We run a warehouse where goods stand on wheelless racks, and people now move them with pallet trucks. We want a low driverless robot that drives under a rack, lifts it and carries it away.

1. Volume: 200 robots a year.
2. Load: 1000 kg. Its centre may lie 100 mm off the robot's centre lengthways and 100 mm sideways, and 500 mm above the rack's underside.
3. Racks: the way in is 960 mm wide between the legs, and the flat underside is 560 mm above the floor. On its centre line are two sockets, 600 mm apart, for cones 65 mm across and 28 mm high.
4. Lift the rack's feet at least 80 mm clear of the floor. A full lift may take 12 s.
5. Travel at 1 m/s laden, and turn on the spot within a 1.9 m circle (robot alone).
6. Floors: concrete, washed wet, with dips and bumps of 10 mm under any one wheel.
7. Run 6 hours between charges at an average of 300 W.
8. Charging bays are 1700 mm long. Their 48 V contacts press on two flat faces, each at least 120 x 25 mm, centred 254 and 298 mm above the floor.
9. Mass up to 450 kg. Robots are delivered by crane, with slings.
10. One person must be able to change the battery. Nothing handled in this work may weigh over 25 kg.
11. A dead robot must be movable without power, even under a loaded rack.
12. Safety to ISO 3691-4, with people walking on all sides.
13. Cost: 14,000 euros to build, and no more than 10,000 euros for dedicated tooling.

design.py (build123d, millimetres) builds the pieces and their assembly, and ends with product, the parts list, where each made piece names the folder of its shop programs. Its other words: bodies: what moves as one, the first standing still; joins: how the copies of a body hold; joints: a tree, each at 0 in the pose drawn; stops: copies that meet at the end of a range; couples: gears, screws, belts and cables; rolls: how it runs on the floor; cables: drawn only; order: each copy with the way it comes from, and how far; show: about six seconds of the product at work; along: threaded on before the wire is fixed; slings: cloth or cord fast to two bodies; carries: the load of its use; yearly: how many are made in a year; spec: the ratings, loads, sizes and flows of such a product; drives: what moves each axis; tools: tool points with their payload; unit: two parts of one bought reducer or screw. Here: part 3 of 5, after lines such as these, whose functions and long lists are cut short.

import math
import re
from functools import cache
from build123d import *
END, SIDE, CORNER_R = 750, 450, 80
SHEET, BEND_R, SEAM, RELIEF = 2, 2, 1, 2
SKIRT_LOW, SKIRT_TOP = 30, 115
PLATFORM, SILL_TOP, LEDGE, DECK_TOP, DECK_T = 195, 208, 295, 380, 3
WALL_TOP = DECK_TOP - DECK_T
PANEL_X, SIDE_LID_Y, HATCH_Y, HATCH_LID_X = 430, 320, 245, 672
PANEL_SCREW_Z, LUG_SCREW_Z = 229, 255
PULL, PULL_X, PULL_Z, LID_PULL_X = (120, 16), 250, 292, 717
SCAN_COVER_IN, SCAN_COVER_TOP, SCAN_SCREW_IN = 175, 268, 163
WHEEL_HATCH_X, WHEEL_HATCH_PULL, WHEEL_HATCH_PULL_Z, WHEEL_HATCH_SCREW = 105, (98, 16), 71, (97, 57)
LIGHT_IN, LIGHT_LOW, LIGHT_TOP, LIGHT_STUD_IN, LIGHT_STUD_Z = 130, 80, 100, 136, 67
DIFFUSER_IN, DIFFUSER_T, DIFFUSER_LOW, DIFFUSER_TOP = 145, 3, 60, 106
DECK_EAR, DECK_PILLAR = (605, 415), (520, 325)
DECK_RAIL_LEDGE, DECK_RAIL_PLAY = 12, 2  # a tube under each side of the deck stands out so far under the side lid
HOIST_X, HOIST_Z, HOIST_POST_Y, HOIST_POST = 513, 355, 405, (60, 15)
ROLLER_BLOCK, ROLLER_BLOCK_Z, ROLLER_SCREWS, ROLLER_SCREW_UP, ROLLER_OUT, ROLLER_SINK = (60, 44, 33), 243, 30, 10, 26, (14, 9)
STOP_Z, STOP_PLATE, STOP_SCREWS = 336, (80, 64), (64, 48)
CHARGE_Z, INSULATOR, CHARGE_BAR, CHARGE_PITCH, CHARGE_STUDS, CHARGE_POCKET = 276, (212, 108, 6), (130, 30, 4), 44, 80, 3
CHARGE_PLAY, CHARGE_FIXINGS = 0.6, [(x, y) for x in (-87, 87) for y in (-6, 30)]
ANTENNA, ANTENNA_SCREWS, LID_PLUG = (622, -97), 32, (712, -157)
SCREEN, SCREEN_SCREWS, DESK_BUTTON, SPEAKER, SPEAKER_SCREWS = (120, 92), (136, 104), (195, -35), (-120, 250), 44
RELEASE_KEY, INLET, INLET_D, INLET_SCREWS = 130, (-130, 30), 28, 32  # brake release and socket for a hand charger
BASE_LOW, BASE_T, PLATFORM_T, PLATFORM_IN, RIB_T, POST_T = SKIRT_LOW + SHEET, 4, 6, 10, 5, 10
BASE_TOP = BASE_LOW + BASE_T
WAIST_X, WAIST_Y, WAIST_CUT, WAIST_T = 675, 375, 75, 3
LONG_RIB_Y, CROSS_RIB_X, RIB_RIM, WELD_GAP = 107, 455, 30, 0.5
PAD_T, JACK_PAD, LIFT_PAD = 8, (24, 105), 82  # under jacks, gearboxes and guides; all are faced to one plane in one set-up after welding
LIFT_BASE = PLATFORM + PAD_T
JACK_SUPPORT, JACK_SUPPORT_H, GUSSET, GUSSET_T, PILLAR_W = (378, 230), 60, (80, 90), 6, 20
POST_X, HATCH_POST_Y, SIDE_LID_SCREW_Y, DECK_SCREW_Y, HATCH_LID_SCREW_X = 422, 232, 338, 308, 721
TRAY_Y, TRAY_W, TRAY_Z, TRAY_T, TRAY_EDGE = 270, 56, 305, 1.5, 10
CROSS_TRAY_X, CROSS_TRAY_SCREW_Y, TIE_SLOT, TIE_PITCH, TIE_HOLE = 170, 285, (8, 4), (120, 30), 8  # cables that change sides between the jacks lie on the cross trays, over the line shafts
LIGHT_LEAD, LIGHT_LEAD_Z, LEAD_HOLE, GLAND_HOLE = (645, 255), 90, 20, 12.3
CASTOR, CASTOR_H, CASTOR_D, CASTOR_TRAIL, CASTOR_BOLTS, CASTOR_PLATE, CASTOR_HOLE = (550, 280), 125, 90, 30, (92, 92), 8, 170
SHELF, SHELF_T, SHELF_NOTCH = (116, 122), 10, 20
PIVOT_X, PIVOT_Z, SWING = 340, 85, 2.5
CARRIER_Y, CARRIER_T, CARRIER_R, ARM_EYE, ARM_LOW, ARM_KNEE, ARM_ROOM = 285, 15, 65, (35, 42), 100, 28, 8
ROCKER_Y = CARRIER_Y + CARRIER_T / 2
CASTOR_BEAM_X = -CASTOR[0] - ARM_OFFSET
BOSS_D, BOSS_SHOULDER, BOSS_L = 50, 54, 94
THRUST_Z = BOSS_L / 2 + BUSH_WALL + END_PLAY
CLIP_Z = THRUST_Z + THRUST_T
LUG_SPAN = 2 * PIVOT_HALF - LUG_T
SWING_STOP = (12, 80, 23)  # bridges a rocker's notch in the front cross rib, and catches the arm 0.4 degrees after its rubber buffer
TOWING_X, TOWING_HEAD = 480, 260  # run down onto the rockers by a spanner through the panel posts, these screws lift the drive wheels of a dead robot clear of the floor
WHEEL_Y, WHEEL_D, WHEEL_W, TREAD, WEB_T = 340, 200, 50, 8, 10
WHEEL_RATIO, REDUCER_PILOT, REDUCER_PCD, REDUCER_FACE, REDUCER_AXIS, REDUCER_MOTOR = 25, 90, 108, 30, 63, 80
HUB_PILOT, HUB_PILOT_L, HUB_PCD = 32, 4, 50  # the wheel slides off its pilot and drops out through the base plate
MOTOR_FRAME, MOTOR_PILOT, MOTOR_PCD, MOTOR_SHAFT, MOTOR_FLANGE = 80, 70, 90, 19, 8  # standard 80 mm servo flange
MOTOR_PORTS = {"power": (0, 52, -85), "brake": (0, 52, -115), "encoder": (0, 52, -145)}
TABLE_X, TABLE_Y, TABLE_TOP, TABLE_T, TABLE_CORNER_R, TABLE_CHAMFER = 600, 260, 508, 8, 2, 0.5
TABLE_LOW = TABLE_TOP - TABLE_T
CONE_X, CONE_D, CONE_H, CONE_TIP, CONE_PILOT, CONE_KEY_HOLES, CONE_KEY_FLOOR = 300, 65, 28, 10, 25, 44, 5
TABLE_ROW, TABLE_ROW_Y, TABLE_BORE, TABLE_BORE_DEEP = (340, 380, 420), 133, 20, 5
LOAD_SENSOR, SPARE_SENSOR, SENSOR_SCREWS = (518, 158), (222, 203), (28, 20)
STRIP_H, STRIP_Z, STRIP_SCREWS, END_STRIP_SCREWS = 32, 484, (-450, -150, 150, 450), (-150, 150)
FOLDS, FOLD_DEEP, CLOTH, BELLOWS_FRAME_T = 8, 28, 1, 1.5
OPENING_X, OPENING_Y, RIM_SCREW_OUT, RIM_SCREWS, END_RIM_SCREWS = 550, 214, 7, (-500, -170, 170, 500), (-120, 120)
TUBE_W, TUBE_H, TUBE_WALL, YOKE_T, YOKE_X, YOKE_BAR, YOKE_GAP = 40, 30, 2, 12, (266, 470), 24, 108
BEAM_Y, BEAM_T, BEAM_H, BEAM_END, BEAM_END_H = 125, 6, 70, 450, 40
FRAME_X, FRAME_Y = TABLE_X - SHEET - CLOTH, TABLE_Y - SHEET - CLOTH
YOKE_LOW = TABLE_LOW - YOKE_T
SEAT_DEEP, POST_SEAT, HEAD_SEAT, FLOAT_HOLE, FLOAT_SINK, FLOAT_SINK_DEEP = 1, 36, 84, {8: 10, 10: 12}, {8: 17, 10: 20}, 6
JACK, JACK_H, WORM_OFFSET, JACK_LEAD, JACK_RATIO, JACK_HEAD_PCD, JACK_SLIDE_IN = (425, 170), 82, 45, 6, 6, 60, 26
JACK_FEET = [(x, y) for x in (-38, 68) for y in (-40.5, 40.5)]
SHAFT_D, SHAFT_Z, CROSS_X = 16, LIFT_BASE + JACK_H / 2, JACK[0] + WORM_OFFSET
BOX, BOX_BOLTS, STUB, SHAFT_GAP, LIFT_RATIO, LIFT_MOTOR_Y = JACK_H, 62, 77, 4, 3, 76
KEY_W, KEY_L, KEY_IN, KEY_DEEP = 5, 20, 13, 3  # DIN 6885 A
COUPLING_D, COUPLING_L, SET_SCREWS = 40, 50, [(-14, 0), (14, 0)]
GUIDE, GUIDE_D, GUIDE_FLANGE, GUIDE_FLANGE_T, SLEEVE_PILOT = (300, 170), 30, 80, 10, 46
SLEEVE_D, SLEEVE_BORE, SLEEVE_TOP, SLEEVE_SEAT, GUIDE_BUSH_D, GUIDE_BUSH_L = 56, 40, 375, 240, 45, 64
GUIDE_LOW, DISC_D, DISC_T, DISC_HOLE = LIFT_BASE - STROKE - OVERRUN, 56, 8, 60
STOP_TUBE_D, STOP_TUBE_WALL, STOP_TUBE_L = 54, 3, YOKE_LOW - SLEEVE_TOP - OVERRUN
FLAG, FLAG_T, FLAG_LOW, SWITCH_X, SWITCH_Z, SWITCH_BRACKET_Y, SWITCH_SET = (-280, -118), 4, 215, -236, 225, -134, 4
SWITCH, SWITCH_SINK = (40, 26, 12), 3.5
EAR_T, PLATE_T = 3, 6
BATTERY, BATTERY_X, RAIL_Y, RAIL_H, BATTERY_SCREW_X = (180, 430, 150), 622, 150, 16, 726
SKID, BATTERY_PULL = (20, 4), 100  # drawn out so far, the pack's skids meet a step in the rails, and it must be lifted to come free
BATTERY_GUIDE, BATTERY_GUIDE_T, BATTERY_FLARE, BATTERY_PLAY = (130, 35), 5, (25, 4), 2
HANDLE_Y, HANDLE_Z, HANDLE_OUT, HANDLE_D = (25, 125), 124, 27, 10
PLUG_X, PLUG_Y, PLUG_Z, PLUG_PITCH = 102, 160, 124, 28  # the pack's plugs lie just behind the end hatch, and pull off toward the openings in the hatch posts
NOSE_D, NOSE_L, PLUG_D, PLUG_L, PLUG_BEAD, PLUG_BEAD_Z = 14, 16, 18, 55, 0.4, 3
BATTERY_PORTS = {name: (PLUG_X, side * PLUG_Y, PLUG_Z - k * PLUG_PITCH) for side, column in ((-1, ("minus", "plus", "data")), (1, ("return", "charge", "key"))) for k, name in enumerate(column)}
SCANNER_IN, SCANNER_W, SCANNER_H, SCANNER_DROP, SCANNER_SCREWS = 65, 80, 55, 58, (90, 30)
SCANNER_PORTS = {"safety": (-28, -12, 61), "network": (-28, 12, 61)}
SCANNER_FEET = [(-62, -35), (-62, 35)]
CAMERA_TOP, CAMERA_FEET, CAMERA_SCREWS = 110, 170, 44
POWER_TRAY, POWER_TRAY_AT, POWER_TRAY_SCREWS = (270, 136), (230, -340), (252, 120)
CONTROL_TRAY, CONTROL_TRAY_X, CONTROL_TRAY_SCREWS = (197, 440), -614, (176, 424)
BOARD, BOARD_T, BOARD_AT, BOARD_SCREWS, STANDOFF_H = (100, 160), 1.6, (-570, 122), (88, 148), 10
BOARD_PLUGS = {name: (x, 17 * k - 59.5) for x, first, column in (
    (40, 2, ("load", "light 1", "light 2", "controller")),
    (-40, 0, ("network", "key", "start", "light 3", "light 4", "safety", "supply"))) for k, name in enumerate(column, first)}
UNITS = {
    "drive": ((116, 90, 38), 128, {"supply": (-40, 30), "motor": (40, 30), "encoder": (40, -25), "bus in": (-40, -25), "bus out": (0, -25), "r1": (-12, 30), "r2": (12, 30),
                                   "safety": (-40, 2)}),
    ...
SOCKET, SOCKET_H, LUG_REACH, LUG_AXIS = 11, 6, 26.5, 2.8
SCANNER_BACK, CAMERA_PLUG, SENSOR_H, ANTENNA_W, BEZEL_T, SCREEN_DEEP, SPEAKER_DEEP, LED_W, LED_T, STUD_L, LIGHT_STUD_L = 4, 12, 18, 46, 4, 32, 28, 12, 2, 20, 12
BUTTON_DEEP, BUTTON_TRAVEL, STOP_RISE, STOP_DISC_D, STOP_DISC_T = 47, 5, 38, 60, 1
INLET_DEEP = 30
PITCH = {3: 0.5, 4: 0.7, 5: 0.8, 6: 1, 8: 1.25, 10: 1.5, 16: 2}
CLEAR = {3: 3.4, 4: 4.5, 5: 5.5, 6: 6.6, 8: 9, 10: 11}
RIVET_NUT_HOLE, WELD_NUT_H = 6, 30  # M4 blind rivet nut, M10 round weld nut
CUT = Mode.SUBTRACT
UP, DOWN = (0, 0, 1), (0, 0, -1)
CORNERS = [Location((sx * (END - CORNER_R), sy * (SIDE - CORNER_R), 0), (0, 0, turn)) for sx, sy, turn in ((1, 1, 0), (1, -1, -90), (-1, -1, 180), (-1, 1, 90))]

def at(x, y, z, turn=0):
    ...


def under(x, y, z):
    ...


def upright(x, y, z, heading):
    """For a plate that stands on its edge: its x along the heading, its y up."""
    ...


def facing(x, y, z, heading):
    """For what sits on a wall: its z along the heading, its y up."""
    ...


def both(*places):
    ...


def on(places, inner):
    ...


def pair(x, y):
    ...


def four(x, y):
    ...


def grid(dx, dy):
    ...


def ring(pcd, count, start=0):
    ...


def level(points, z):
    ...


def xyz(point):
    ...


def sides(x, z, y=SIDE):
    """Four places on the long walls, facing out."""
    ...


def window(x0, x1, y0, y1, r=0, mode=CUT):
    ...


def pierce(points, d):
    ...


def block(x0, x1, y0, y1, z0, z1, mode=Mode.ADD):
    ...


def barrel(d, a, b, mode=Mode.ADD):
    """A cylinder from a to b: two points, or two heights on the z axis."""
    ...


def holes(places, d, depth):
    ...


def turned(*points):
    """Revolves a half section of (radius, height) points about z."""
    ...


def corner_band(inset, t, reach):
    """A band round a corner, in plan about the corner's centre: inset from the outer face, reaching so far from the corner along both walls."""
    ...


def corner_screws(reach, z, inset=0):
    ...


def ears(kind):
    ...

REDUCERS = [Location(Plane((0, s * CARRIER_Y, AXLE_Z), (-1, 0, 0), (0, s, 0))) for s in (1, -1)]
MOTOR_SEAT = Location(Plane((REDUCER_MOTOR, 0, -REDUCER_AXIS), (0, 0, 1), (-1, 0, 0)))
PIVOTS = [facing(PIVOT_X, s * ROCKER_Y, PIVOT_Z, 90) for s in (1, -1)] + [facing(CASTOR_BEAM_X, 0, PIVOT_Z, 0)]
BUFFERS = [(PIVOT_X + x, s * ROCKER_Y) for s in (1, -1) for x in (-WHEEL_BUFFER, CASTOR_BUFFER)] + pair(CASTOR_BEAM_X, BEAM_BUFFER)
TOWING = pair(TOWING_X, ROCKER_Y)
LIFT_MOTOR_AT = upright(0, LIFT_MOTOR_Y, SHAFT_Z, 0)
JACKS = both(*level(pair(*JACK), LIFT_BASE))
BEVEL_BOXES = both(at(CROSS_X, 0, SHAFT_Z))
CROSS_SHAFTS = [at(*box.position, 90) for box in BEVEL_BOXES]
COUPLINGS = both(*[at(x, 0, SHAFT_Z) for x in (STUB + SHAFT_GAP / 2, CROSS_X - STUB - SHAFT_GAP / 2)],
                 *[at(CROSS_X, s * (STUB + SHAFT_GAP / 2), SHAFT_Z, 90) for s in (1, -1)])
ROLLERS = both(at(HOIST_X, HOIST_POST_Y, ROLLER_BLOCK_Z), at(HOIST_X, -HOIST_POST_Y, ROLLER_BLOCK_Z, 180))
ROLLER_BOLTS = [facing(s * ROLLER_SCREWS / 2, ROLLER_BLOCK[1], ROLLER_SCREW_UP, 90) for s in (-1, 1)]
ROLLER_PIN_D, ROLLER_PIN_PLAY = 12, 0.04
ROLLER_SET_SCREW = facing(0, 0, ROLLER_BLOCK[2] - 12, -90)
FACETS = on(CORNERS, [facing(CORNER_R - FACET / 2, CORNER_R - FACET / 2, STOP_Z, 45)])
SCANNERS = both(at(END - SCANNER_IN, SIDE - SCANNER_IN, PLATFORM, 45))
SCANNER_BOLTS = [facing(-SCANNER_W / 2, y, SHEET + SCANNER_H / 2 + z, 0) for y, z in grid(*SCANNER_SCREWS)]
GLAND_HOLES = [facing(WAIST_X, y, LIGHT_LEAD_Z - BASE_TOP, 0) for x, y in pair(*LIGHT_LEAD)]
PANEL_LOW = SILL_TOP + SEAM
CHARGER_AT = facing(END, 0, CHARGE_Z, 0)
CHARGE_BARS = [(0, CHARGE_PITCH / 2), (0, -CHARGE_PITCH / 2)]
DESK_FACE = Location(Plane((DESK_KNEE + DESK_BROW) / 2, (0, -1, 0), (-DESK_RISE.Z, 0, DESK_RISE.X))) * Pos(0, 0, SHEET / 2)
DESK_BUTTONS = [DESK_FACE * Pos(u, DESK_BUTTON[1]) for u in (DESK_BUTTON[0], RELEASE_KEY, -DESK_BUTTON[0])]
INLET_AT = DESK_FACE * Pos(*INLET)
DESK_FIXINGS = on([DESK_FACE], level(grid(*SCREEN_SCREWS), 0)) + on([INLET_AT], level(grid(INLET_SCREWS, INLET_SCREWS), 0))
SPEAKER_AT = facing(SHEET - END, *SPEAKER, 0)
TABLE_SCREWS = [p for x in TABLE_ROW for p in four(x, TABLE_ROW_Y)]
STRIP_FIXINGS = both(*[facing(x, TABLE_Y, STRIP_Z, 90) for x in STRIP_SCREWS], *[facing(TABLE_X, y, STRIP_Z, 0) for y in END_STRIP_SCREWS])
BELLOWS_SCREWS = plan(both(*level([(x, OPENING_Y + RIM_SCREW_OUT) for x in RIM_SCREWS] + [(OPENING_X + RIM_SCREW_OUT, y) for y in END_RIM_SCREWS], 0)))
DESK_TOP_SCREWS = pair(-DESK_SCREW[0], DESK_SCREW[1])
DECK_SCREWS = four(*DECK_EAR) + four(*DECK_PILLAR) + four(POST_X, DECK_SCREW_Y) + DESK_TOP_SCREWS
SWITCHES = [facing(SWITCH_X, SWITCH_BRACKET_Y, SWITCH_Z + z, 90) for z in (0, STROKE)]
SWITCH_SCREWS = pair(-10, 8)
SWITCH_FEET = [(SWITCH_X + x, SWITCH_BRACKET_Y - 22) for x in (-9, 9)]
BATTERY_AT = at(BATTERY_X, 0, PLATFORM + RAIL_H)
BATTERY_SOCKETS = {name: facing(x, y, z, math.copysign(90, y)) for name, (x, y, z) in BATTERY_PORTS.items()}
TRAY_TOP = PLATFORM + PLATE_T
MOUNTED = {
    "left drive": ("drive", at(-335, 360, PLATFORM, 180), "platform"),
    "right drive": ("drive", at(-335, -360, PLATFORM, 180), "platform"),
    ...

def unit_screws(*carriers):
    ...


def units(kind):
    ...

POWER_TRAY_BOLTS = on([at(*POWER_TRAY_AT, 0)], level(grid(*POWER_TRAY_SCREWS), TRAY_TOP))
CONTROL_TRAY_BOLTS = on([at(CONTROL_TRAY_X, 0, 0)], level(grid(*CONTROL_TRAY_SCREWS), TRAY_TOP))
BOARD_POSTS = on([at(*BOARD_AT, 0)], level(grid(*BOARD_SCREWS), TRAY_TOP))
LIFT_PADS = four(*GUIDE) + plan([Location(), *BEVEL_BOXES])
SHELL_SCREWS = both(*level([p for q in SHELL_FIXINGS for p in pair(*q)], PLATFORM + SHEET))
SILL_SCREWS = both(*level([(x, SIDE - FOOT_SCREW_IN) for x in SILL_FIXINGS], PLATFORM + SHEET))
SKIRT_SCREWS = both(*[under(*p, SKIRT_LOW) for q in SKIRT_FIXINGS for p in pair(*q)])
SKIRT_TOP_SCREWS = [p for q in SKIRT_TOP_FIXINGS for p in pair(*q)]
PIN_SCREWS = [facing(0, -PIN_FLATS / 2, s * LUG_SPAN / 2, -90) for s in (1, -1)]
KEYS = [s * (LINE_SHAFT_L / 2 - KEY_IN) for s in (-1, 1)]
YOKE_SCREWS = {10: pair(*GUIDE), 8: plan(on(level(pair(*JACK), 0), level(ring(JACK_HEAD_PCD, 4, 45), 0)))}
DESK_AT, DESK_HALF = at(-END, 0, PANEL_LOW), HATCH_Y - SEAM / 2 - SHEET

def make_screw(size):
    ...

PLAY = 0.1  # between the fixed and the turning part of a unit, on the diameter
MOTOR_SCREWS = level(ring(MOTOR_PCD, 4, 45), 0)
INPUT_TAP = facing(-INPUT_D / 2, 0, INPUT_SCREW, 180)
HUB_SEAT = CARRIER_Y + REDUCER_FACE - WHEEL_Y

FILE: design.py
@cache
def make_bellows_frame():
    with BuildPart() as frame:
        with BuildSketch():
            Rectangle(2 * (TABLE_X - SHEET - FOLD_DEEP), 2 * (TABLE_Y - SHEET - FOLD_DEEP))
            Rectangle(2 * OPENING_X, 2 * OPENING_Y, mode=CUT)
            pierce(BELLOWS_SCREWS, CLEAR[4])
        extrude(amount=BELLOWS_FRAME_T)
    return frame.part


# ---- Bought: buttons, sensors and electrics
@cache
def make_button_body():
    with BuildPart() as body:
        barrel(29.5, 0, 11)
        fillet(body.edges().group_by(Axis.Z)[-1], 1.2)
        barrel(22, -13, 0)
        barrel(18.3, -1, 11, CUT)
    return body.part


@cache
def make_button_nut():
    with BuildPart() as nut:
        with BuildSketch():
            Circle(14.5)
            pierce(ring(29, 12), 2.9)
            Circle(11, mode=CUT)
        extrude(amount=-6)
    return nut.part


@cache
def make_contact_blocks():
    with BuildPart() as contacts:
        with BuildSketch(Plane.XY.offset(-13)):
            RectangleRounded(29.5, 29.5, 2)
        extrude(amount=-6)
        for s in (1, -1):
            block(s * 0.15, s * 9.85, -19, 19, -BUTTON_DEEP, -19)
    return contacts.part


@cache
def make_stop_head():
    with BuildPart() as head:
        barrel(38, 20, STOP_RISE)
        fillet(head.edges().group_by(Axis.Z)[-1], 7)
        fillet(head.edges().group_by(Axis.Z)[0], 1.5)
        barrel(18.2, BUTTON_TRAVEL - 1, 20)
    return head.part


@cache
def make_start_cap():
    with BuildPart() as cap:
        barrel(18.2, BUTTON_TRAVEL - 1, 11)
        fillet(cap.edges().group_by(Axis.Z)[-1], 0.8)
    return cap.part


@cache
def make_key_lock():
    with BuildPart() as lock:
        barrel(18.2, -0.9, 11)
        with BuildSketch(Plane.YZ):
            window(-4, 4, 10, 25, mode=Mode.ADD)
            window(-12, 12, 22, 42, 7, Mode.ADD)
            pierce([(0, 37)], 5)
        extrude(amount=1, both=True)
    return lock.part


def sockets(points, z):
    with Locations(*level(points, z)):
        Box(SOCKET, SOCKET, SOCKET_H, align=(Align.CENTER, Align.CENTER, Align.MIN))


@cache
def make_unit(kind):
    (length, width, high), span, plugs = UNITS[kind]
    with BuildPart() as unit:
        with BuildSketch():
            RectangleRounded(length, width, 3)
        extrude(amount=high)
        with BuildSketch():
            RectangleRounded(span + 10, min(width - 6, 30), 3)
            pierce(ears(kind), CLEAR[4])
        extrude(amount=EAR_T)
        sockets(plugs.values(), high)
        if kind == "isolator":  # its handle
            barrel(34, (0, -10, high), (0, -10, high + 5))
            block(-17, 17, -15, -5, high + 5, high + 20)
    return unit.part


@cache
def make_battery():
    length, width, high = BATTERY
    with BuildPart() as pack:
        with BuildSketch():
            RectangleRounded(length, width, 4)
        extrude(amount=high)
        with BuildSketch():
            window(-length / 2 - 7.5, BATTERY_SCREW_X + 8 - BATTERY_X, -RAIL_Y - 15, RAIL_Y + 15, mode=Mode.ADD)
            pierce(pair(BATTERY_SCREW_X - BATTERY_X, RAIL_Y), CLEAR[5])
        extrude(amount=EAR_T)
        for s in (1, -1):
            block(-length / 2, SKID[0] - length / 2, s * (RAIL_Y - 15), s * (RAIL_Y + 15), -SKID[1], 0)
            with BuildLine() as bow:
                FilletPolyline([(length / 2 + x, s * y, HANDLE_Z) for x, y in ((0, HANDLE_Y[0]), (HANDLE_OUT, HANDLE_Y[0]), (HANDLE_OUT, HANDLE_Y[1]), (0, HANDLE_Y[1]))], radius=HANDLE_D)
            with BuildSketch(Plane((length / 2, s * HANDLE_Y[0], HANDLE_Z), z_dir=(1, 0, 0))):
                Circle(HANDLE_D / 2)
            sweep(path=bow.line)
        for x, y, z in BATTERY_PORTS.values():
            block(length / 2, 2 * x - length / 2, y - math.copysign(20, y), y, z - PLUG_PITCH / 2, z + PLUG_PITCH / 2)
        with Locations(*BATTERY_SOCKETS.values()):
            add(socket_nose())
    return pack.part


def catch(r):
    """The groove in a socket's nose, or the bead in its plug, from the mouth inward."""
    return [(r, PLUG_BEAD_Z - 1.5), (NOSE_D / 2 - PLUG_BEAD, PLUG_BEAD_Z - 0.5), (NOSE_D / 2 - PLUG_BEAD, PLUG_BEAD_Z + 0.5), (r, PLUG_BEAD_Z + 1)]


def socket_nose():
    r = NOSE_D / 2
    with BuildPart(mode=Mode.PRIVATE) as nose:
        turned((0, 0), (r, 0), *catch(r), (r, NOSE_L - 1), (r - 1, NOSE_L), (0, NOSE_L))
    return nose.part


@cache
def make_battery_plug():
    """Its four fingers catch in the socket's groove."""
    bore, r = (NOSE_D + PLAY) / 2, PLUG_D / 2
    with BuildPart() as body:
        turned((0, NOSE_L), (bore, NOSE_L), *catch(bore)[::-1], (bore, 0), (r - 0.5, 0), (r - 0.5, NOSE_L), (r, NOSE_L + 1), (r, PLUG_L - 15), (r - 3, PLUG_L), (0, PLUG_L))
        with PolarLocations(bore, 4):
            Box(r, 2, NOSE_L - 1, align=(Align.CENTER, Align.CENTER, Align.MIN), mode=CUT)
    return body.part


@cache
def make_scanner():
    half, top = SCANNER_W / 2, SHEET + SCANNER_H
    with BuildPart() as scanner:
        with BuildSketch(Plane.XY.offset(SHEET)):
            RectangleRounded(SCANNER_W, SCANNER_W, 8)
            window(-half, SCANNER_BACK - half, -50, 50, mode=Mode.ADD)
        extrude(amount=SCANNER_H)
        turned((0, -SCANNER_DROP), (28, -SCANNER_DROP), (31, 3 - SCANNER_DROP), (36, -20), (36, SHEET), (0, SHEET))  # the optics, which look out through the waist
        holes([p * Pos(0, 0, SCANNER_BACK) for p in SCANNER_BOLTS], CLEAR[4], SCANNER_BACK)
        for x, y, z in SCANNER_PORTS.values():
            barrel(14, (x, y, top), (x, y, z))
    return scanner.part


@cache
def make_camera():
    with BuildPart() as camera:
        with BuildSketch():
            RectangleRounded(56, 56, 5)
        extrude(amount=-40)
        barrel(44, -58, -40)
        barrel(14, 0, CAMERA_PLUG)
        holes(level(grid(CAMERA_SCREWS, CAMERA_SCREWS), 0), 4, 9)
    return camera.part


@cache
def make_lift_switch():
    with BuildPart() as switch:
        Box(*SWITCH, align=(Align.CENTER, Align.CENTER, Align.MIN))
        holes(level(SWITCH_SCREWS, SWITCH[2]), CLEAR[3], SWITCH[2])
        holes(level(SWITCH_SCREWS, SWITCH[2]), 6, SWITCH_SINK)
    return switch.part


@cache
def make_load_sensor():
    with BuildPart() as sensor:
        block(-20, 20, -16, 16, -SENSOR_H, 0)
        barrel(12, 0, TABLE_T - 1)
        holes(level(grid(*SENSOR_SCREWS), 0), 4, 10)
    return sensor.part


@cache
def make_antenna():
    with BuildPart() as antenna:
        block(-ANTENNA_W / 2, ANTENNA_W / 2, -ANTENNA_W / 2, ANTENNA_W / 2, -10, 0)
        barrel(20, 0, DECK_T)
        holes(level(grid(ANTENNA_SCREWS, ANTENNA_SCREWS), 0), 4, 8)
    return antenna.part


@cache
def make_screen():
    with BuildPart() as screen:
        with BuildSketch():
            RectangleRounded(SCREEN_SCREWS[0] + 12, SCREEN_SCREWS[1] + 12, 5)
            pierce(grid(*SCREEN_SCREWS), CLEAR[4])
        extrude(amount=BEZEL_T)
        block(1 - SCREEN[0] / 2, SCREEN[0] / 2 - 1, 1 - SCREEN[1] / 2, SCREEN[1] / 2 - 1, -SCREEN_DEEP, 0)
        block(-54, 54, -36, 36, BEZEL_T - 1, BEZEL_T, CUT)
    return screen.part


@cache
def make_charge_socket():
    with BuildPart() as inlet:  # with its cap on
        with BuildSketch():
            RectangleRounded(INLET_SCREWS + 10, INLET_SCREWS + 10, 5)
            pierce(grid(INLET_SCREWS, INLET_SCREWS), CLEAR[4])
        extrude(amount=BEZEL_T)
        barrel(INLET_D + 4, BEZEL_T, 20)
        fillet(inlet.edges().group_by(Axis.Z)[-1], 2)
        barrel(INLET_D, -INLET_DEEP, 0)
    return inlet.part


@cache
def make_speaker():
    with BuildPart() as speaker:
        with BuildSketch():
            RectangleRounded(SPEAKER_SCREWS + 10, SPEAKER_SCREWS + 10, 5)
            pierce(grid(SPEAKER_SCREWS, SPEAKER_SCREWS), CLEAR[4])
        extrude(amount=BEZEL_T)
        barrel(46, 0, SPEAKER_DEEP)
        barrel(40, 0, 3, CUT)
    return speaker.part


@cache
def make_led_strip():
    with BuildPart() as led:
        extrude(corner_band(SHEET + DIFFUSER_T, LED_T, LIGHT_IN), amount=LED_W, dir=UP)
    return led.part


# ---- Where every copy stands
def lifted(places, z):
    return [p * Pos(0, 0, z) for p in places]


def flipped(places):
    return [p * Rotation(180, 0, 0) for p in places]


def behind(places, t=SHEET):
    """On the far side of a sheet, facing away from it."""
    return flipped(lifted(places, -t))


def posts(x, z, y=SIDE - SHEET):
    """Four plates that stand square to the long walls."""
    return both(upright(x, y, z, 90), upright(x, -y, z, -90))


CASTORS, GUIDES = level(four(*CASTOR), CASTOR_H), level(four(*GUIDE), 0)
CASTOR_SEATS = [at(*p, CASTOR_H, turn) for p, turn in zip(four(*CASTOR), (0, 0, -90, 90))]
WHEEL_MOTORS, WHEELS = on(REDUCERS, [MOTOR_SEAT]), lifted(REDUCERS, WHEEL_Y - CARRIER_Y)
# The stators are turned on their flanges: the wheel motors' plugs point up, the lift motor's to the side
WHEEL_STATORS, LIFT_STATOR = [p * at(0, 0, 0, turn) for p, turn in zip(WHEEL_MOTORS, (0, 180))], LIFT_MOTOR_AT * at(0, 0, 0, -90)
PIVOT_ENDS = on(PIVOTS, [Location(), Rotation(0, 180, 0)])
LINE_SHAFTS = both(Location(Plane((CROSS_X / 2, 0, SHAFT_Z), DOWN, (1, 0, 0))))
STOP_BUTTONS = lifted(FACETS, SHEET + STOP_DISC_T)
KEY_SWITCH, RELEASE, START_BUTTON = ([place] for place in DESK_BUTTONS)
HATCH_POSTS = [upright(END - SHEET, s * HATCH_POST_Y, PLATFORM, 0) for s in (1, -1)]
ROLLER_PINS = on(ROLLERS, [at(0, ROLLER_OUT, ROLLER_BLOCK[2])])
BARS = on([CHARGER_AT], level(CHARGE_BARS, INSULATOR[2] - CHARGE_POCKET))
STUDS = on(BARS, [under(s * CHARGE_STUDS / 2, 0, CHARGE_BAR[2]) for s in (1, -1)])
LIGHT_STUDS = flipped(on(CORNERS, corner_screws(LIGHT_STUD_IN, LIGHT_STUD_Z)))
LOAD_SENSORS, CONES = both(at(*LOAD_SENSOR, TABLE_LOW)), both(at(CONE_X, 0, TABLE_TOP))
FRAME_Z, WASHER_T, SHIM_T = TABLE_LOW - TUBE_H / 2, 2.5, 1
LIVE_STUDS, STUD_NUT_Z, STUD_NUT_H = STUDS[::2], CHARGE_BAR[2] + INSULATOR[2] - CHARGE_POCKET, 5.2
GLANDS = on(both(at(0, 0, BASE_TOP)), GLAND_HOLES)
SUPPORT_Z = PLATFORM - PLATFORM_T - JACK_SUPPORT_H / 2

PLACES = {
    "Base plate": [at(0, 0, BASE_LOW)],
    "Long rib": [upright(0, s * LONG_RIB_Y, BASE_TOP, 0) for s in (1, -1)],
    "Cross rib": both(upright(CROSS_RIB_X + RIB_T / 2, 0, BASE_TOP, 90)),
    "Pivot rib": [upright(PIVOT_X, 0, BASE_TOP, 90)],
    "Beam rib": [upright(CASTOR_BEAM_X, 0, BASE_TOP, 0)],
    "Pivot lug": lifted(PIVOT_ENDS, LUG_SPAN / 2),
    "Waist wall": both(at(0, 0, BASE_TOP)),
    "Jack support": both(at(*JACK, SUPPORT_Z), under(JACK[0], -JACK[1], SUPPORT_Z)),
    "Swing stop": level(pair(CROSS_RIB_X + RIB_T + SWING_STOP[0] / 2, ROCKER_Y), PLATFORM - PLATFORM_T - SWING_STOP[2] / 2),
    "Platform": [at(0, 0, PLATFORM - PLATFORM_T)],

    "Jack pad": lifted(on(JACKS, level([(x, 0) for x, y in JACK_FEET[::2]], 0)), -PAD_T),
    "Lift pad": level(LIFT_PADS, PLATFORM),
    "Hoist post": sides(HOIST_X, PLATFORM, HOIST_POST_Y - HOIST_POST[1] / 2),
    "Weld nut": level(TOWING, PLATFORM),
    "Towing nut": level(TOWING, PLATFORM + WELD_NUT_H),
    "Hoist gusset": posts(HOIST_X - (HOIST_POST[0] - GUSSET_T) / 2, PLATFORM, HOIST_POST_Y - HOIST_POST[1]),
    "Hoist boss": sides(HOIST_X, HOIST_Z, HOIST_POST_Y),
    "Panel post": posts(POST_X, PLATFORM),
    "Hatch post": HATCH_POSTS, "Post edging": HATCH_POSTS,
    "Wheel arch": both(at(0, WHEEL_Y, PLATFORM)),
    "Cover lug": both(upright(END - SCAN_SCREW_IN, SIDE - SHEET, PLATFORM, 90), upright(END - SHEET, SIDE - SCAN_SCREW_IN, PLATFORM, 0))
    + [upright(SHEET - END, s * HATCH_POST_Y, PLATFORM, 180) for s in (1, -1)],
    "Skirt lug": posts(WHEEL_HATCH_SCREW[0], BASE_TOP),
    "Deck pillar": [upright(*p, PLATFORM, 0) for p in four(*DECK_PILLAR)],
    "Battery rail": [upright(BATTERY_X, s * RAIL_Y, PLATFORM, 0) for s in (1, -1)],
    "Battery guide": [facing(BATTERY_X, s * ((BATTERY[1] + BATTERY_GUIDE_T) / 2 + BATTERY_PLAY), PLATFORM, s * 90) for s in (1, -1)],
    "Castor shelf": [seat * Pos(0, 0, SHELF_T / 2) * Rotation(flip, 0, 0) for seat, flip in zip(CASTOR_SEATS, (0, 180, 180, 0))],
    "Castor plate": CASTOR_SEATS, "Castor fork": CASTORS,
    "Castor wheel": on(CASTORS, [facing(-CASTOR_TRAIL, 0, CASTOR_D / 2 - CASTOR_H, 90)]),
    "Carrier plate": [upright(PIVOT_X, s * ROCKER_Y, PIVOT_Z, 0) for s in (1, -1)],
    "Castor beam": PIVOTS[2:],
    "Pivot boss": PIVOTS, "Pivot pin": PIVOTS,
    "Pivot bush": lifted(PIVOT_ENDS, BOSS_L / 2),
    "Pivot washer": lifted(PIVOT_ENDS, THRUST_Z),
    "Pivot circlip": lifted(PIVOT_ENDS, CLIP_Z),
    "Bump stop": behind(level(BUFFERS, PLATFORM), PLATFORM_T),
    "Wheel reducer housing": REDUCERS, "Wheel reducer output": REDUCERS, "Wheel reducer input": WHEEL_MOTORS,
    "Wheel motor stator": WHEEL_STATORS, "Wheel motor rotor": WHEEL_MOTORS,
    "Wheel hub": WHEELS, "Wheel tread": WHEELS,
    "Lift reducer housing": [at(0, 0, SHAFT_Z)], "Lift reducer output": [at(0, 0, SHAFT_Z)], "Lift reducer input": [LIFT_MOTOR_AT],
    "Lift motor stator": [LIFT_STATOR], "Lift motor rotor": [LIFT_MOTOR_AT],
    "Line shaft": LINE_SHAFTS,
    "Shaft key": on(LINE_SHAFTS, [Location(Plane((SHAFT_D / 2 - KEY_DEEP, 0, z), UP, (1, 0, 0))) for z in KEYS]),
    "Jaw coupling": COUPLINGS,
    "Bevel box housing": BEVEL_BOXES, "Bevel box input": BEVEL_BOXES, "Bevel box output": CROSS_SHAFTS,
    "Jack housing": JACKS, "Jack spindle": JACKS,
    "Jack worm": on(JACKS, [at(WORM_OFFSET, 0, JACK_H / 2, 90)]),
    "Jack wheel": lifted(JACKS, JACK_H / 2 - 15),
    "Guide flange": lifted(GUIDES, LIFT_BASE),
    "Guide sleeve": lifted(GUIDES, LIFT_BASE + GUIDE_FLANGE_T),
    "Guide bush": on(GUIDES, [at(0, 0, SLEEVE_SEAT + k * GUIDE_BUSH_L) for k in (0, 1)]),
    "Circlip": lifted(GUIDES, SLEEVE_SEAT + 2 * GUIDE_BUSH_L),
    "Guide post": lifted(GUIDES, GUIDE_LOW),
    "Stop disc": flipped(lifted(GUIDES, GUIDE_LOW)),
    "Stop tube": lifted(GUIDES, YOKE_LOW - STOP_TUBE_L),
    "Yoke": both(at(0, 0, YOKE_LOW)),
    "Long tube": both(at(0, FRAME_Y - TUBE_W / 2, FRAME_Z)),
    "Cross tube": both(at(FRAME_X - TUBE_W / 2, 0, FRAME_Z, -90)),
    "Table beam": both(upright(0, BEAM_Y, TABLE_LOW, 0)),
    "Rivet nut": lifted(STRIP_FIXINGS, -SHEET - CLOTH),
    "Switch flag": [upright(*FLAG, FLAG_LOW, 0)],
    "Switch bracket": [at(SWITCH_X, SWITCH_BRACKET_Y, PLATFORM)],
    "Lift switch": SWITCHES,
    "Table plate": [at(0, 0, TABLE_LOW)],
    "Cone": CONES,
    "Cone washer": lifted(CONES, -TABLE_T - WASHER_T),
    "Load sensor": LOAD_SENSORS,
    "Edge strip": both(facing(0, TABLE_Y - SHEET, STRIP_Z, 90)),
    "End strip": both(facing(TABLE_X - SHEET, 0, STRIP_Z, 0)),
    "Bellows": [at(0, 0, DECK_TOP)], "Bellows frame": [at(0, 0, DECK_TOP)],
    "End shell": both(at(0, 0, PLATFORM)),
    "Corner ledge": lifted(CORNERS, LEDGE - SHEET),
    "Corner facet": FACETS, "Stop plate": FACETS,
    "Yellow disc": lifted(FACETS, SHEET),
    "Stop body": STOP_BUTTONS, "Stop head": STOP_BUTTONS, "Stop nut": FACETS, "Stop contacts": STOP_BUTTONS,
    "Scanner cover": lifted(CORNERS[::2], PLATFORM),
    "Scanner bracket": SCANNERS, "Scanner": SCANNERS,
    "Sill": both(at(0, SIDE, PLATFORM)),
    "Side panel": both(facing(0, SIDE, PANEL_LOW, 90)),
    "End hatch": [facing(END, 0, PANEL_LOW, 0)],
    "Pull cup": both(*[facing(s * PULL_X, SIDE - SHEET, PULL_Z, 90) for s in (1, -1)]) + both(facing(0, SIDE - SHEET, WHEEL_HATCH_PULL_Z, 90)),
    "Lid cup": [at(LID_PULL_X, 0, WALL_TOP, 90)],
    "Deck": [at(0, 0, WALL_TOP)],
    "Deck rail": both(at(0, SIDE_LID_Y + DECK_RAIL_LEDGE - TUBE_W / 2, WALL_TOP - TUBE_H / 2)),
    "Side lid": both(at(0, SIDE, WALL_TOP)),
    "Hatch lid": [at(END, 0, WALL_TOP)],
    "Hole plug": [at(*LID_PLUG, DECK_TOP)],
    "Antenna": [at(*ANTENNA, WALL_TOP)],
    "Desk": [DESK_AT],
    "Desk cheek": [upright(-END, s * (DESK_HALF + SHEET / 2), PANEL_LOW, 0) for s in (1, -1)],
    "Touch screen": [DESK_FACE],
    "Charge socket": [INLET_AT],
    "Key switch body": KEY_SWITCH, "Key switch lock": KEY_SWITCH, "Key switch nut": lifted(KEY_SWITCH, -SHEET), "Key switch contacts": KEY_SWITCH,
    "Release body": RELEASE, "Release lock": RELEASE, "Release nut": lifted(RELEASE, -SHEET), "Release contacts": RELEASE,
    "Start body": START_BUTTON, "Start cap": START_BUTTON, "Start nut": lifted(START_BUTTON, -SHEET), "Start contacts": START_BUTTON,
    "Speaker": [SPEAKER_AT],
    "Speaker nut": on([SPEAKER_AT], level(grid(SPEAKER_SCREWS, SPEAKER_SCREWS), BEZEL_T)),
    "Roller block": ROLLERS,
    "Roller pin": ROLLER_PINS, "Roller shim": ROLLER_PINS,
    "Roller inner ring": lifted(ROLLER_PINS, SHIM_T), "Roller outer ring": lifted(ROLLER_PINS, SHIM_T),
    "Charge insulator": [CHARGER_AT],
    "Charge bar": BARS,
    "Charge stud": STUDS,
    "Stud nut": lifted(STUDS, STUD_NUT_Z),
    "Ring terminal": lifted(LIVE_STUDS, STUD_NUT_Z + STUD_NUT_H),
    "Terminal nut": lifted(LIVE_STUDS, STUD_NUT_Z + STUD_NUT_H + 1),
    "Skirt": both(at(0, 0, SKIRT_LOW)),
    "Skirt top": both(at(0, 0, SKIRT_TOP - SHEET)),
    "Wheel hatch": both(facing(0, SIDE, SKIRT_LOW, 90)),
    "Diffuser": lifted(CORNERS, DIFFUSER_LOW),
    "LED strip": lifted(CORNERS, (LIGHT_LOW + LIGHT_TOP - LED_W) / 2),
    "Light stud": LIGHT_STUDS, "Light nut": lifted(LIGHT_STUDS, SHEET + DIFFUSER_T),
    "Gland": GLANDS, "Gland nut": behind(GLANDS, WAIST_T),
    "Cable bush": level(four(*LIGHT_LEAD), PLATFORM),
    "Power tray": [at(*POWER_TRAY_AT, PLATFORM)],
    "Control tray": [at(CONTROL_TRAY_X, 0, PLATFORM)],
    "Cable tray": both(at(0, TRAY_Y, TRAY_Z)),
    "Cross tray": both(at(CROSS_TRAY_X, 0, TRAY_Z + TRAY_T, 90)),
    "Camera bracket": [at(0, 0, BASE_TOP)],
    "Camera": [at(0, 0, CAMERA_TOP)],
    "Board standoff": BOARD_POSTS,
    "IO board": [at(*BOARD_AT, TRAY_TOP + STANDOFF_H)],
    "Battery": [BATTERY_AT], "Battery plug": on([BATTERY_AT], BATTERY_SOCKETS.values()),
    "Servo drive": units("drive"), "Contactor": units("contactor"), "Main fuse": [MOUNTED["fuse"][1]], "Charge fuse": [MOUNTED["charge fuse"][1]], "Isolator": units("isolator"), "Bus block": units("bus"),
    "Brake resistor": units("resistor"), "Converter": units("converter"), "Controller": units("controller"), "Network switch": units("network"), "Safety relay": units("safety"),
    "Logic fuse": units("logic fuse"), "Charge diode": units("diode"), "Motion monitor": units("monitor"),
}

# Clinch nuts, by the sheet that they are pressed into: M3 in the skirt, M4 in the others
CLINCH_NUTS = {
    "Corner facet": behind(on(FACETS, level(grid(*STOP_SCREWS), 0))),
    "End shell": behind(both(*level(pair(*DECK_EAR), WALL_TOP))),
    "Skirt": behind(both(*level(SKIRT_TOP_SCREWS, SKIRT_TOP - SHEET))),
    "End hatch": behind(on([CHARGER_AT], level(CHARGE_FIXINGS, 0))),
    "Desk": behind(DESK_FIXINGS + level(DESK_TOP_SCREWS, WALL_TOP)),
    "Deck": behind(level(BELLOWS_SCREWS, DECK_TOP), DECK_T),
    "Scanner bracket": behind(on(SCANNERS, SCANNER_BOLTS), EAR_T),
    "Cable tray": behind(both(*level([(s * CROSS_TRAY_X, CROSS_TRAY_SCREW_Y) for s in (1, -1)], TRAY_Z + TRAY_T)), TRAY_T),
}
PLACES.update({f"{sheet} nut": places for sheet, places in CLINCH_NUTS.items()})

# Each screw: its size and the faces that it bears on. Those of castors, pivots, drive units, lift and rollers are set with medium threadlocker
SCREWS = {
    "Castor screw": ("ISO4762 M10x20", on(CASTOR_SEATS, flipped(level(grid(*CASTOR_BOLTS), -CASTOR_PLATE)))),
    "Pivot screw": ("ISO4762 M10x35", on(PIVOTS, PIN_SCREWS)),
    "Towing screw": ("ISO4017 M10x90", level(TOWING, TOWING_HEAD)),
    "Reducer screw": ("ISO4762 M6x25", on(REDUCERS, level(ring(REDUCER_PCD, 8), CARRIER_T))),
    "Wheel motor screw": ("ISO4762 M6x20", on(WHEEL_MOTORS, flipped(lifted(MOTOR_SCREWS, -MOTOR_FLANGE)))),
    "Wheel input screw": ("ISO4026 M5x6", lifted(on(WHEEL_MOTORS, [INPUT_TAP]), -0.5)),
    "Wheel screw": ("ISO4762 M6x20", on(WHEELS, level(ring(HUB_PCD, 8), HUB_SEAT + WEB_T))),
    "Lift motor screw": ("ISO4762 M6x20", on([LIFT_MOTOR_AT], flipped(lifted(MOTOR_SCREWS, -MOTOR_FLANGE)))),
    "Lift input screw": ("ISO4026 M5x6", lifted([LIFT_MOTOR_AT * INPUT_TAP], -0.5)),
    "Gearbox screw": ("ISO4762 M6x90", on([at(0, 0, SHAFT_Z), *BEVEL_BOXES], level(grid(BOX_BOLTS, BOX_BOLTS), BOX / 2))),
    "Jack screw": ("ISO4762 M8x90", on(JACKS, level(JACK_FEET, JACK_H))),
    "Set screw": ("ISO4026 M6x10", on(COUPLINGS, level(SET_SCREWS, SHAFT_D / 2 + 10))),
    "Guide screw": ("ISO4762 M6x20", on(GUIDES, level(grid(BOX_BOLTS, BOX_BOLTS), LIFT_BASE + GUIDE_FLANGE_T))),
    "Disc screw": ("ISO10642 M10x25", flipped(lifted(GUIDES, GUIDE_LOW - DISC_T))),
    "Post screw": ("ISO7380 M10x25", both(*level(YOKE_SCREWS[10], TABLE_LOW - FLOAT_SINK_DEEP))),
    "Spindle screw": ("ISO7380 M8x16", both(*level(YOKE_SCREWS[8], TABLE_LOW - FLOAT_SINK_DEEP))),
    "Table screw": ("ISO7380 M8x12", level(TABLE_SCREWS, TABLE_TOP - TABLE_BORE_DEEP)),
    "Cone screw": ("ISO4762 M10x16", flipped(PLACES["Cone washer"])),
    "Sensor screw": ("ISO10642 M4x16", on(LOAD_SENSORS, level(grid(*SENSOR_SCREWS), TABLE_T))),
    "Strip screw": ("ISO7380 M4x16", STRIP_FIXINGS),
    "Bellows screw": ("ISO7380 M4x8", level(BELLOWS_SCREWS, DECK_TOP + BELLOWS_FRAME_T)),
    "Switch screw": ("ISO4762 M3x12", on(SWITCHES, level(SWITCH_SCREWS, SWITCH[2] - SWITCH_SINK))),
    "Switch bracket screw": ("ISO4762 M4x8", level(SWITCH_FEET, PLATFORM + EAR_T)),
    "Shell screw": ("ISO7380 M5x8", SHELL_SCREWS),
    "Sill screw": ("ISO7380 M5x8", SILL_SCREWS),
    "Stop plate screw": ("ISO7380 M4x6", on(FACETS, level(grid(*STOP_SCREWS), SHEET))),
    "Cover screw": ("ISO7380 M5x12", on(CORNERS[::2], corner_screws(SCAN_SCREW_IN, LUG_SCREW_Z))),
    "Panel screw": ("ISO7380 M5x12", sides(POST_X, PANEL_SCREW_Z)),
    "Hatch screw": ("ISO7380 M5x12", [facing(END, s * HATCH_POST_Y, PANEL_SCREW_Z, 0) for s in (1, -1)]),
    "Desk screw": ("ISO7380 M5x12", [facing(-END, s * HATCH_POST_Y, LUG_SCREW_Z, 180) for s in (1, -1)]),
    "Deck screw": ("ISO10642 M4x10", level(DECK_SCREWS, DECK_TOP)),
    "Lid screw": ("ISO10642 M4x10", level(four(POST_X, SIDE_LID_SCREW_Y) + pair(HATCH_LID_SCREW_X, HATCH_POST_Y), DECK_TOP)),
    "Antenna screw": ("ISO10642 M4x10", on([at(*ANTENNA, 0)], level(grid(ANTENNA_SCREWS, ANTENNA_SCREWS), DECK_TOP))),
    "Screen screw": ("ISO7380 M4x8", lifted(DESK_FIXINGS, BEZEL_T)),
    "Speaker screw": ("ISO7380 M4x12", flipped(lifted(PLACES["Speaker nut"], -BEZEL_T - SHEET))),
    "Roller screw": ("ISO4762 M8x50", lifted(on(ROLLERS, ROLLER_BOLTS), -ROLLER_SINK[1])),
    "Roller set screw": ("ISO4026 M6x20", lifted(on(ROLLERS, [ROLLER_SET_SCREW]), -ROLLER_PIN_PLAY / 2)),
    "Insulator screw": ("ISO10642 M4x10", on([CHARGER_AT], level(CHARGE_FIXINGS, INSULATOR[2]))),
    "Skirt screw": ("ISO7380 M4x6", SKIRT_SCREWS),
    "Skirt top screw": ("ISO10642 M3x6", both(*level(SKIRT_TOP_SCREWS, SKIRT_TOP))),
    "Wheel hatch screw": ("ISO7380 M5x12", sides(*WHEEL_HATCH_SCREW)),
    "Power tray screw": ("ISO4762 M5x12", POWER_TRAY_BOLTS),
    "Control tray screw": ("ISO4762 M5x12", CONTROL_TRAY_BOLTS),
    "Cable tray screw": ("ISO7380 M4x8", level(four(POST_X, TRAY_Y), TRAY_Z + TRAY_T)),
    "Cross tray screw": ("ISO7380 M4x6", level(four(CROSS_TRAY_X, CROSS_TRAY_SCREW_Y), TRAY_Z + 2 * TRAY_T)),
    "Power unit screw": ("ISO4762 M4x8", unit_screws("power tray")),
    "Control unit screw": ("ISO4762 M4x8", unit_screws("control tray")),
    "Unit screw": ("ISO4762 M4x8", unit_screws("platform")),
    "Board screw": ("ISO4762 M3x6", lifted(BOARD_POSTS, STANDOFF_H + BOARD_T)),
    "Battery screw": ("ISO4762 M5x12", level(pair(BATTERY_SCREW_X, RAIL_Y), PLATFORM + RAIL_H + EAR_T)),
    "Scanner bracket screw": ("ISO4762 M5x10", on(SCANNERS, level(SCANNER_FEET, EAR_T))),
    "Scanner screw": ("ISO4762 M4x10", lifted(on(SCANNERS, SCANNER_BOLTS), SCANNER_BACK)),
    "Camera screw": ("ISO4762 M4x8", level(grid(CAMERA_SCREWS, CAMERA_SCREWS), CAMERA_TOP + SHEET)),
    "Camera bracket screw": ("ISO4762 M4x6", level([(s * CAMERA_FEET / 2, 0) for s in (1, -1)], BASE_TOP + SHEET)),
}
PLACES.update({name: places for name, (size, places) in SCREWS.items()})


def screw(name):
    return make_screw(SCREWS[name][0])


# ---- Cables
# They are tied to trays, posts, table beams and one another every 120 mm, and keep 35 mm from shafts and couplings; the ties and plugs are left out
# Diameter and sheath: 16 mm2 battery cable, 2 x 4 mm2 drive supply, 4 x 2.5 mm2 motor, 6 mm2 charge cable, and control cables
WIRES = {"plus": (8, "red rubber"), "minus": (8, "black rubber"), "drive": (9, "black rubber"), "motor": (9, "#e0701c rubber"), "encoder": (6, "green rubber"),
         "red": (5, "red rubber"), "black": (5, "black rubber"), "control": (4, "grey rubber"), "data": (5, "blue rubber")}
BEND = 3.2  # the radius of a bend in diameters
LOOP, LOOP_TOP, LOOP_FOOT = (120, -175), 420, 290  # the load sensors' cable hangs in a loop between the cross trays, from a table beam to the rear tray


def socket(unit, name):
    kind, place, carrier = MOUNTED[unit]
    return place * Pos(*UNITS[kind][2][name], UNITS[kind][0][2] + SOCKET_H)


def plug(name):
    return PLACES["IO board"][0] * Pos(*BOARD_PLUGS[name], BOARD_T)


def terminal(name):
    return BATTERY_AT * BATTERY_SOCKETS[name] * Pos(0, 0, PLUG_L)


def motor(place, name):
    return place * facing(*MOTOR_PORTS[name], 90)


def scanner(k, name):
    return SCANNERS[k] * Pos(*SCANNER_PORTS[name])


def back(place, deep=BUTTON_DEEP):
    return place * under(0, 0, -deep)


def light(k):
    sx, sy = four(1, 1)[k]
    return facing(sx * (END - SHEET - DIFFUSER_T - LED_T), sy * (SIDE - LIGHT_IN), LIGHT_LEAD_Z, -90 * sy)


def stud(k):
    return PLACES["Ring terminal"][k] * facing(LUG_REACH, 0, LUG_AXIS, 0)


def lift_switch(k):
    return SWITCHES[k] * facing(-SWITCH[0] / 2, 0, SWITCH[2] / 2, 180)


def load_sensor(k, x):
    return LOAD_SENSORS[k] * facing(x, -16, -SENSOR_H / 2, -90)


def lead(wire, start, course, end, body="frame"):
    """A cable from socket to socket. Each word of the course is a corner: x-300 goes to that coordinate, a bare x to that of the far end.
    At a motor on a rocker the last bend moves with the motor, and the long run before it hangs free."""
    d, finish = WIRES[wire]
    r = BEND * d
    corners = [start.position, (start * Pos(0, 0, r + 2)).position]
    last = (end * Pos(0, 0, r + 2)).position
    for word in course.split():
        point = dict(zip("xyz", corners[-1]))
        for axis, value in re.findall(r"([xyz])(-?\d*)", word):
            point[axis] = float(value) if value else dict(zip("xyz", last))[axis]
        corners.append(Vector(*point.values()))
    corners += [last, end.position]
    through = [(start.position, start.z_axis.direction)]
    for a, b, c in zip(corners, corners[1:], corners[2:]):
        u, v = (b - a).normalized(), (c - b).normalized()
        t = r * math.tan(math.radians(u.get_angle(v)) / 2)
        if t > 0.1:
            through += [(b - u * t, u), (b + v * t, v)]
    fixed = len(through) - 2 if body.endswith("carrier") else 0
    points = [["frame" if k < fixed else body, xyz(p), xyz(way)] for k, (p, way) in enumerate(through)]
    return {"d": d, "finish": finish, "through": points + [[body, xyz(end), xyz(-end.z_axis.direction)]]}


def hanging(table_end, frame_end):
    """Joins a cable on the table to one on the frame by a span that hangs free."""
    return {**table_end, "through": table_end["through"] + frame_end["through"]}


CABLES = [
    lead("motor", socket("left drive", "motor"), "y xz262", motor(WHEEL_STATORS[0], "power"), "left carrier"),
    lead("motor", socket("right drive", "motor"), "y xz262", motor(WHEEL_STATORS[1], "power"), "right carrier"),
    lead("encoder", socket("monitor", "right in"), "z270 y-330 z230 y-265 x-355 y x", motor(WHEEL_STATORS[1], "encoder"), "right carrier"),
    lead("encoder", socket("monitor", "left in"), "z340 x-145 y-260 x-190 y240 x-355 y305 z230 y x", motor(WHEEL_STATORS[0], "encoder"), "left carrier"),
    lead("control", socket("monitor", "right brake"), "z280 y-270 x-335 z245 y x", motor(WHEEL_STATORS[1], "brake"), "right carrier"),
    lead("control", socket("monitor", "left brake"), "z320 y305 z245 y275 x-335 y x", motor(WHEEL_STATORS[0], "brake"), "left carrier"),
    lead("control", load_sensor(1, 0), "y118 z460 x z", load_sensor(0, 8), "table"),
    lead("plus", terminal("plus"), "y x645 z255 x", socket("fuse", "in")),
    lead("plus", socket("fuse", "out"), "z265 x560 z320 y x", socket("isolator", "in")),
    lead("plus", socket("isolator", "out"), "z", socket("contactor 1", "in")),
    lead("plus", socket("contactor 1", "out"), "", socket("contactor 2", "in")),
    lead("plus", socket("contactor 2", "out"), "xy", socket("bus", "plus")),
    lead("minus", terminal("minus"), "y-260 x185 y z280 x", socket("bus", "minus")),
    lead("drive", socket("bus", "lift"), "z340 y270 x265 y x", socket("lift drive", "supply")),
    lead("drive", socket("bus", "left"), "z340 x125 y-250 x-180 y250 x y", socket("left drive", "supply")),
    lead("drive", socket("bus", "right"), "z y-320 x-235 y", socket("right drive", "supply")),
    lead("motor", socket("lift drive", "motor"), "z315 y z", motor(LIFT_STATOR, "power")),
    lead("encoder", socket("lift drive", "encoder"), "z285 x z", motor(LIFT_STATOR, "encoder")),
    lead("control", socket("monitor", "lift brake"), "z320 x-160 y250 x y", motor(LIFT_STATOR, "brake")),
    lead("encoder", socket("monitor", "left out"), "z305 y-300 z265 x-210 y-235 z315 x-150 y285 x y", socket("left drive", "encoder")),
    lead("encoder", socket("monitor", "right out"), "z305 x-335 z265 y x", socket("right drive", "encoder")),
    lead("red", socket("left drive", "r1"), "z260 y270 x y", socket("left resistor", "a")),
    lead("black", socket("left drive", "r2"), "y265 x y", socket("left resistor", "b")),
    lead("red", socket("right drive", "r1"), "y x", socket("right resistor", "a")),
    lead("black", socket("right drive", "r2"), "y-260 x y", socket("right resistor", "b")),
    lead("red", socket("lift drive", "r1"), "y x", socket("lift resistor", "b")),
    lead("black", socket("lift drive", "r2"), "z280 y x120 z", socket("lift resistor", "a")),
    lead("red", stud(0), "y220 x705 y255 z335 x y", socket("charge contactor", "in")),
    lead("red", socket("charge contactor", "out"), "xy", socket("diode", "dock")),
    lead("drive", back(INLET_AT, INLET_DEEP), "z260 y345 z330 x-400 y270 x250 y z270 x", socket("diode", "hand")),
    lead("red", socket("diode", "out"), "z295 x y", socket("charge fuse", "in")),
    lead("red", socket("charge fuse", "out"), "z x", terminal("charge")),
    lead("black", stud(1), "y225 x700 z290 y x", socket("diode", "minus")),
    lead("black", socket("diode", "return"), "z y265 x", terminal("return")),
    lead("red", socket("isolator", "logic"), "xy", socket("logic fuse", "in")),
    lead("red", socket("logic fuse", "out"), "z325 y-255 x175 y245 x z290 y", socket("converter", "plus")),
    lead("black", socket("bus", "logic"), "z280 y-325 z330 y-265 x-535 y255 x-600 y x", socket("converter", "minus")),
    lead("control", socket("converter", "out"), "x-580 y x", plug("supply")),
    lead("control", socket("converter", "brakes"), "z335 x-425 y245 x-195 y-265 x y", socket("monitor", "supply")),
    lead("control", plug("controller"), "x-570 z y", socket("controller", "supply")),
    lead("control", plug("network"), "z270 x y", socket("network", "supply")),
    lead("control", plug("safety"), "z275 y110 x y", socket("safety", "supply")),
    lead("control", socket("safety", "coil 1"), "x-580 y-285 z315 x y-325 z285 y", socket("contactor 1", "coil")),
    lead("control", socket("safety", "coil 2"), "z270 x-585 y-290 z315 x y-325 z285 y", socket("contactor 2", "coil")),
    lead("control", socket("safety", "coil 3"), "z290 x-560 y265 z325 x y", socket("charge contactor", "coil")),
    lead("control", socket("safety", "link"), "z270 x-575 y-265 z340 x y", socket("monitor", "link")),
    lead("control", socket("monitor", "left drive"), "z275 y-325 x-170 z320 y285 x-265 y x", socket("left drive", "safety")),
    lead("control", socket("monitor", "right drive"), "z285 y x", socket("right drive", "safety")),
    lead("control", socket("monitor", "lift drive"), "z320 y-250 x175 y x", socket("lift drive", "safety")),
    lead("control", back(STOP_BUTTONS[0]), "z300 y290 z330 y260 x-530 y z300 x", socket("safety", "stop 1")),
    lead("control", back(STOP_BUTTONS[1]), "z310 x400 y-295 x-405 y-245 x-550 y x", socket("safety", "stop 2")),
    lead("control", back(STOP_BUTTONS[2]), "z300 y x", socket("safety", "stop 3")),
    lead("control", back(STOP_BUTTONS[3]), "z300 y x", socket("safety", "stop 4")),
    lead("control", scanner(0, "safety"), "z295 y260 z325 x-570 z295 y x", socket("safety", "scanner 1")),
    lead("control", scanner(1, "safety"), "z275 x-715 y x", socket("safety", "scanner 2")),
    lead("data", scanner(0, "network"), "z315 x440 y285 x185 y-250 x-530 y x", socket("network", "scanner 1")),
    lead("data", scanner(1, "network"), "x-620 y x", socket("network", "scanner 2")),
    lead("data", at(0, 0, CAMERA_TOP + CAMERA_PLUG), "y-145 x-125 z325 x-175 y-270 x-545 y x", socket("network", "camera")),
    lead("data", facing(ANTENNA[0] - ANTENNA_W / 2, ANTENNA[1], WALL_TOP - 7, 180), "y-230 z315 y-280 x y", socket("network", "antenna")),
    lead("data", back(DESK_FACE, SCREEN_DEEP), "x-625 y x", socket("network", "screen")),
    lead("data", socket("controller", "network"), "y x", socket("network", "controller")),
    lead("data", socket("safety", "network"), "x-715 y x", socket("network", "safety")),
    lead("control", socket("controller", "can"), "z330 y-280 x y", socket("right drive", "bus in")),
    lead("control", socket("right drive", "bus out"), "z320 y-260 x-195 y280 x-325 y x", socket("left drive", "bus in")),
    lead("control", socket("left drive", "bus out"), "z325 y290 x175 y x", socket("lift drive", "bus in")),
    lead("control", terminal("data"), "y-275 x565 z315 x y", socket("controller", "battery")),
    lead("control", SPEAKER_AT * Pos(0, 0, SPEAKER_DEEP), "x-670 z280 x y", socket("controller", "audio")),
    lead("control", light(0), "y255 x645 z325 x-575 z250 y x", plug("light 1")),
    lead("control", light(1), "y-255 x645 z330 x y", plug("light 2")),
    lead("control", light(2), "y-255 x-645 z250 y x", plug("light 3")),
    lead("control", light(3), "y255 x-645 z250 y x", plug("light 4")),
    lead("control", lift_switch(0), "z315 x-185y-165 y-200 x-155 y250 x-575 z275 y x", socket("safety", "lift low")),
    lead("control", lift_switch(1), "z325 x-185y-165 y-255 x-530 y x", socket("safety", "lift high")),
    lead("control", back(KEY_SWITCH[0] * Pos(-5, 0)), "x-650 y x", plug("key")),
    lead("control", back(KEY_SWITCH[0] * Pos(5, 0)), "y-260 z345 x-435 z315 x190 y270 x z", terminal("key")),
    lead("control", back(RELEASE[0]), "x z305 y", socket("safety", "release")),
    lead("control", back(START_BUTTON[0]), "y225 x-645 y x", plug("start")),

    hanging(lead("control", load_sensor(0, -8), "y-132 z460 x", at(*LOOP, LOOP_TOP), "table"), lead("control", at(-LOOP[0], LOOP[1], LOOP_FOOT), "z325 x-155 y-275 x-575 z265 y x", plug("load"))),
]


# ---- Words for the product's description
BRONZE, GREY, SLATE, DARK = "#b8834f paint", "#5d6165 paint", "#3f4246 paint", "#202225 paint"
S235, S355, DC01, C45, STAINLESS, ALUMINIUM = "mild steel S235", "structural steel S355", "steel DC01", "steel C45", "stainless steel 304", "aluminium 5052-H32"
HANDS = ("left", "right")


def made(material, finish, *names, **more):
    return {name: {"folder": name.lower().replace(" ", "_"), "material": material, "finish": finish, **more} for name in names}


def bought(title, material, finish, grams, threads=(), **more):
    return {"bought": title, "material": material, "finish": finish, "grams": grams, **({"threads": list(threads)} if threads else {}), **more}


def axis_of(place):
    return xyz(place.z_axis.direction)


def taps(places, d, depth, male=False, pitch=None):
    return [{"male": male, "d": d, "pitch": pitch or PITCH[d], "from": xyz(p), "to": xyz(p * Pos(0, 0, -depth))} for p in places]


def copies(*names, share=0, of=1):
    """The copies of these pieces, or one of several equal shares of them."""
    return [f"{name}-{share * n + k + 1}" for name in names for n in [len(PLACES[name]) // of] for k in range(n)]


def nearest(name, other, kind, count=1):
    """Joins each copy of a piece to the nearest of another."""
    def distance(a, b):
        return (a.position - b.position).length
    return [[copy, partner, kind] for copy, a in zip(copies(name), PLACES[name])
            for partner, b in sorted(zip(copies(other), PLACES[other]), key=lambda item: distance(a, item[1]))[:count]]


def place_of(copy):
    name, number = copy.rsplit("-", 1)
    return PLACES[name][int(number) - 1]


def joint(name, kind, on_body, place, moves=None, **more):
    return {"name": name, "type": kind, "on": on_body, "moves": moves or name, "at": xyz(place), "axis": axis_of(place), **more}


def put(what, way=UP, travel=400):
    return {"put": what if isinstance(what, list) else [what], "from": xyz(way), "travel": travel}


def along_axis(what, travel, sign=1):
    """Steps for copies that each come in along their own z axis."""
    ways = {}
    for copy in what:
        ways.setdefault(tuple(sign * v + 0 for v in axis_of(place_of(copy))), []).append(copy)
    return [put(group, way, travel) for way, group in ways.items()]


def drive_in(*names, **share):
    return [step for name in names for step in along_axis(copies(name, **share), int(SCREWS[name][0].split("x")[1]) + 2)]


def clinch(sheet, **share):
    return along_axis(copies(f"{sheet} nut", **share), 3)


def group(name, steps, way=UP, travel=400):
    return [{"group": name, "steps": steps}, put("@" + name, way, travel)]


def one_by_one(*names, way=UP, travel=400, **share):
    return [put(copy, way, travel) for copy in copies(*names, **share)]
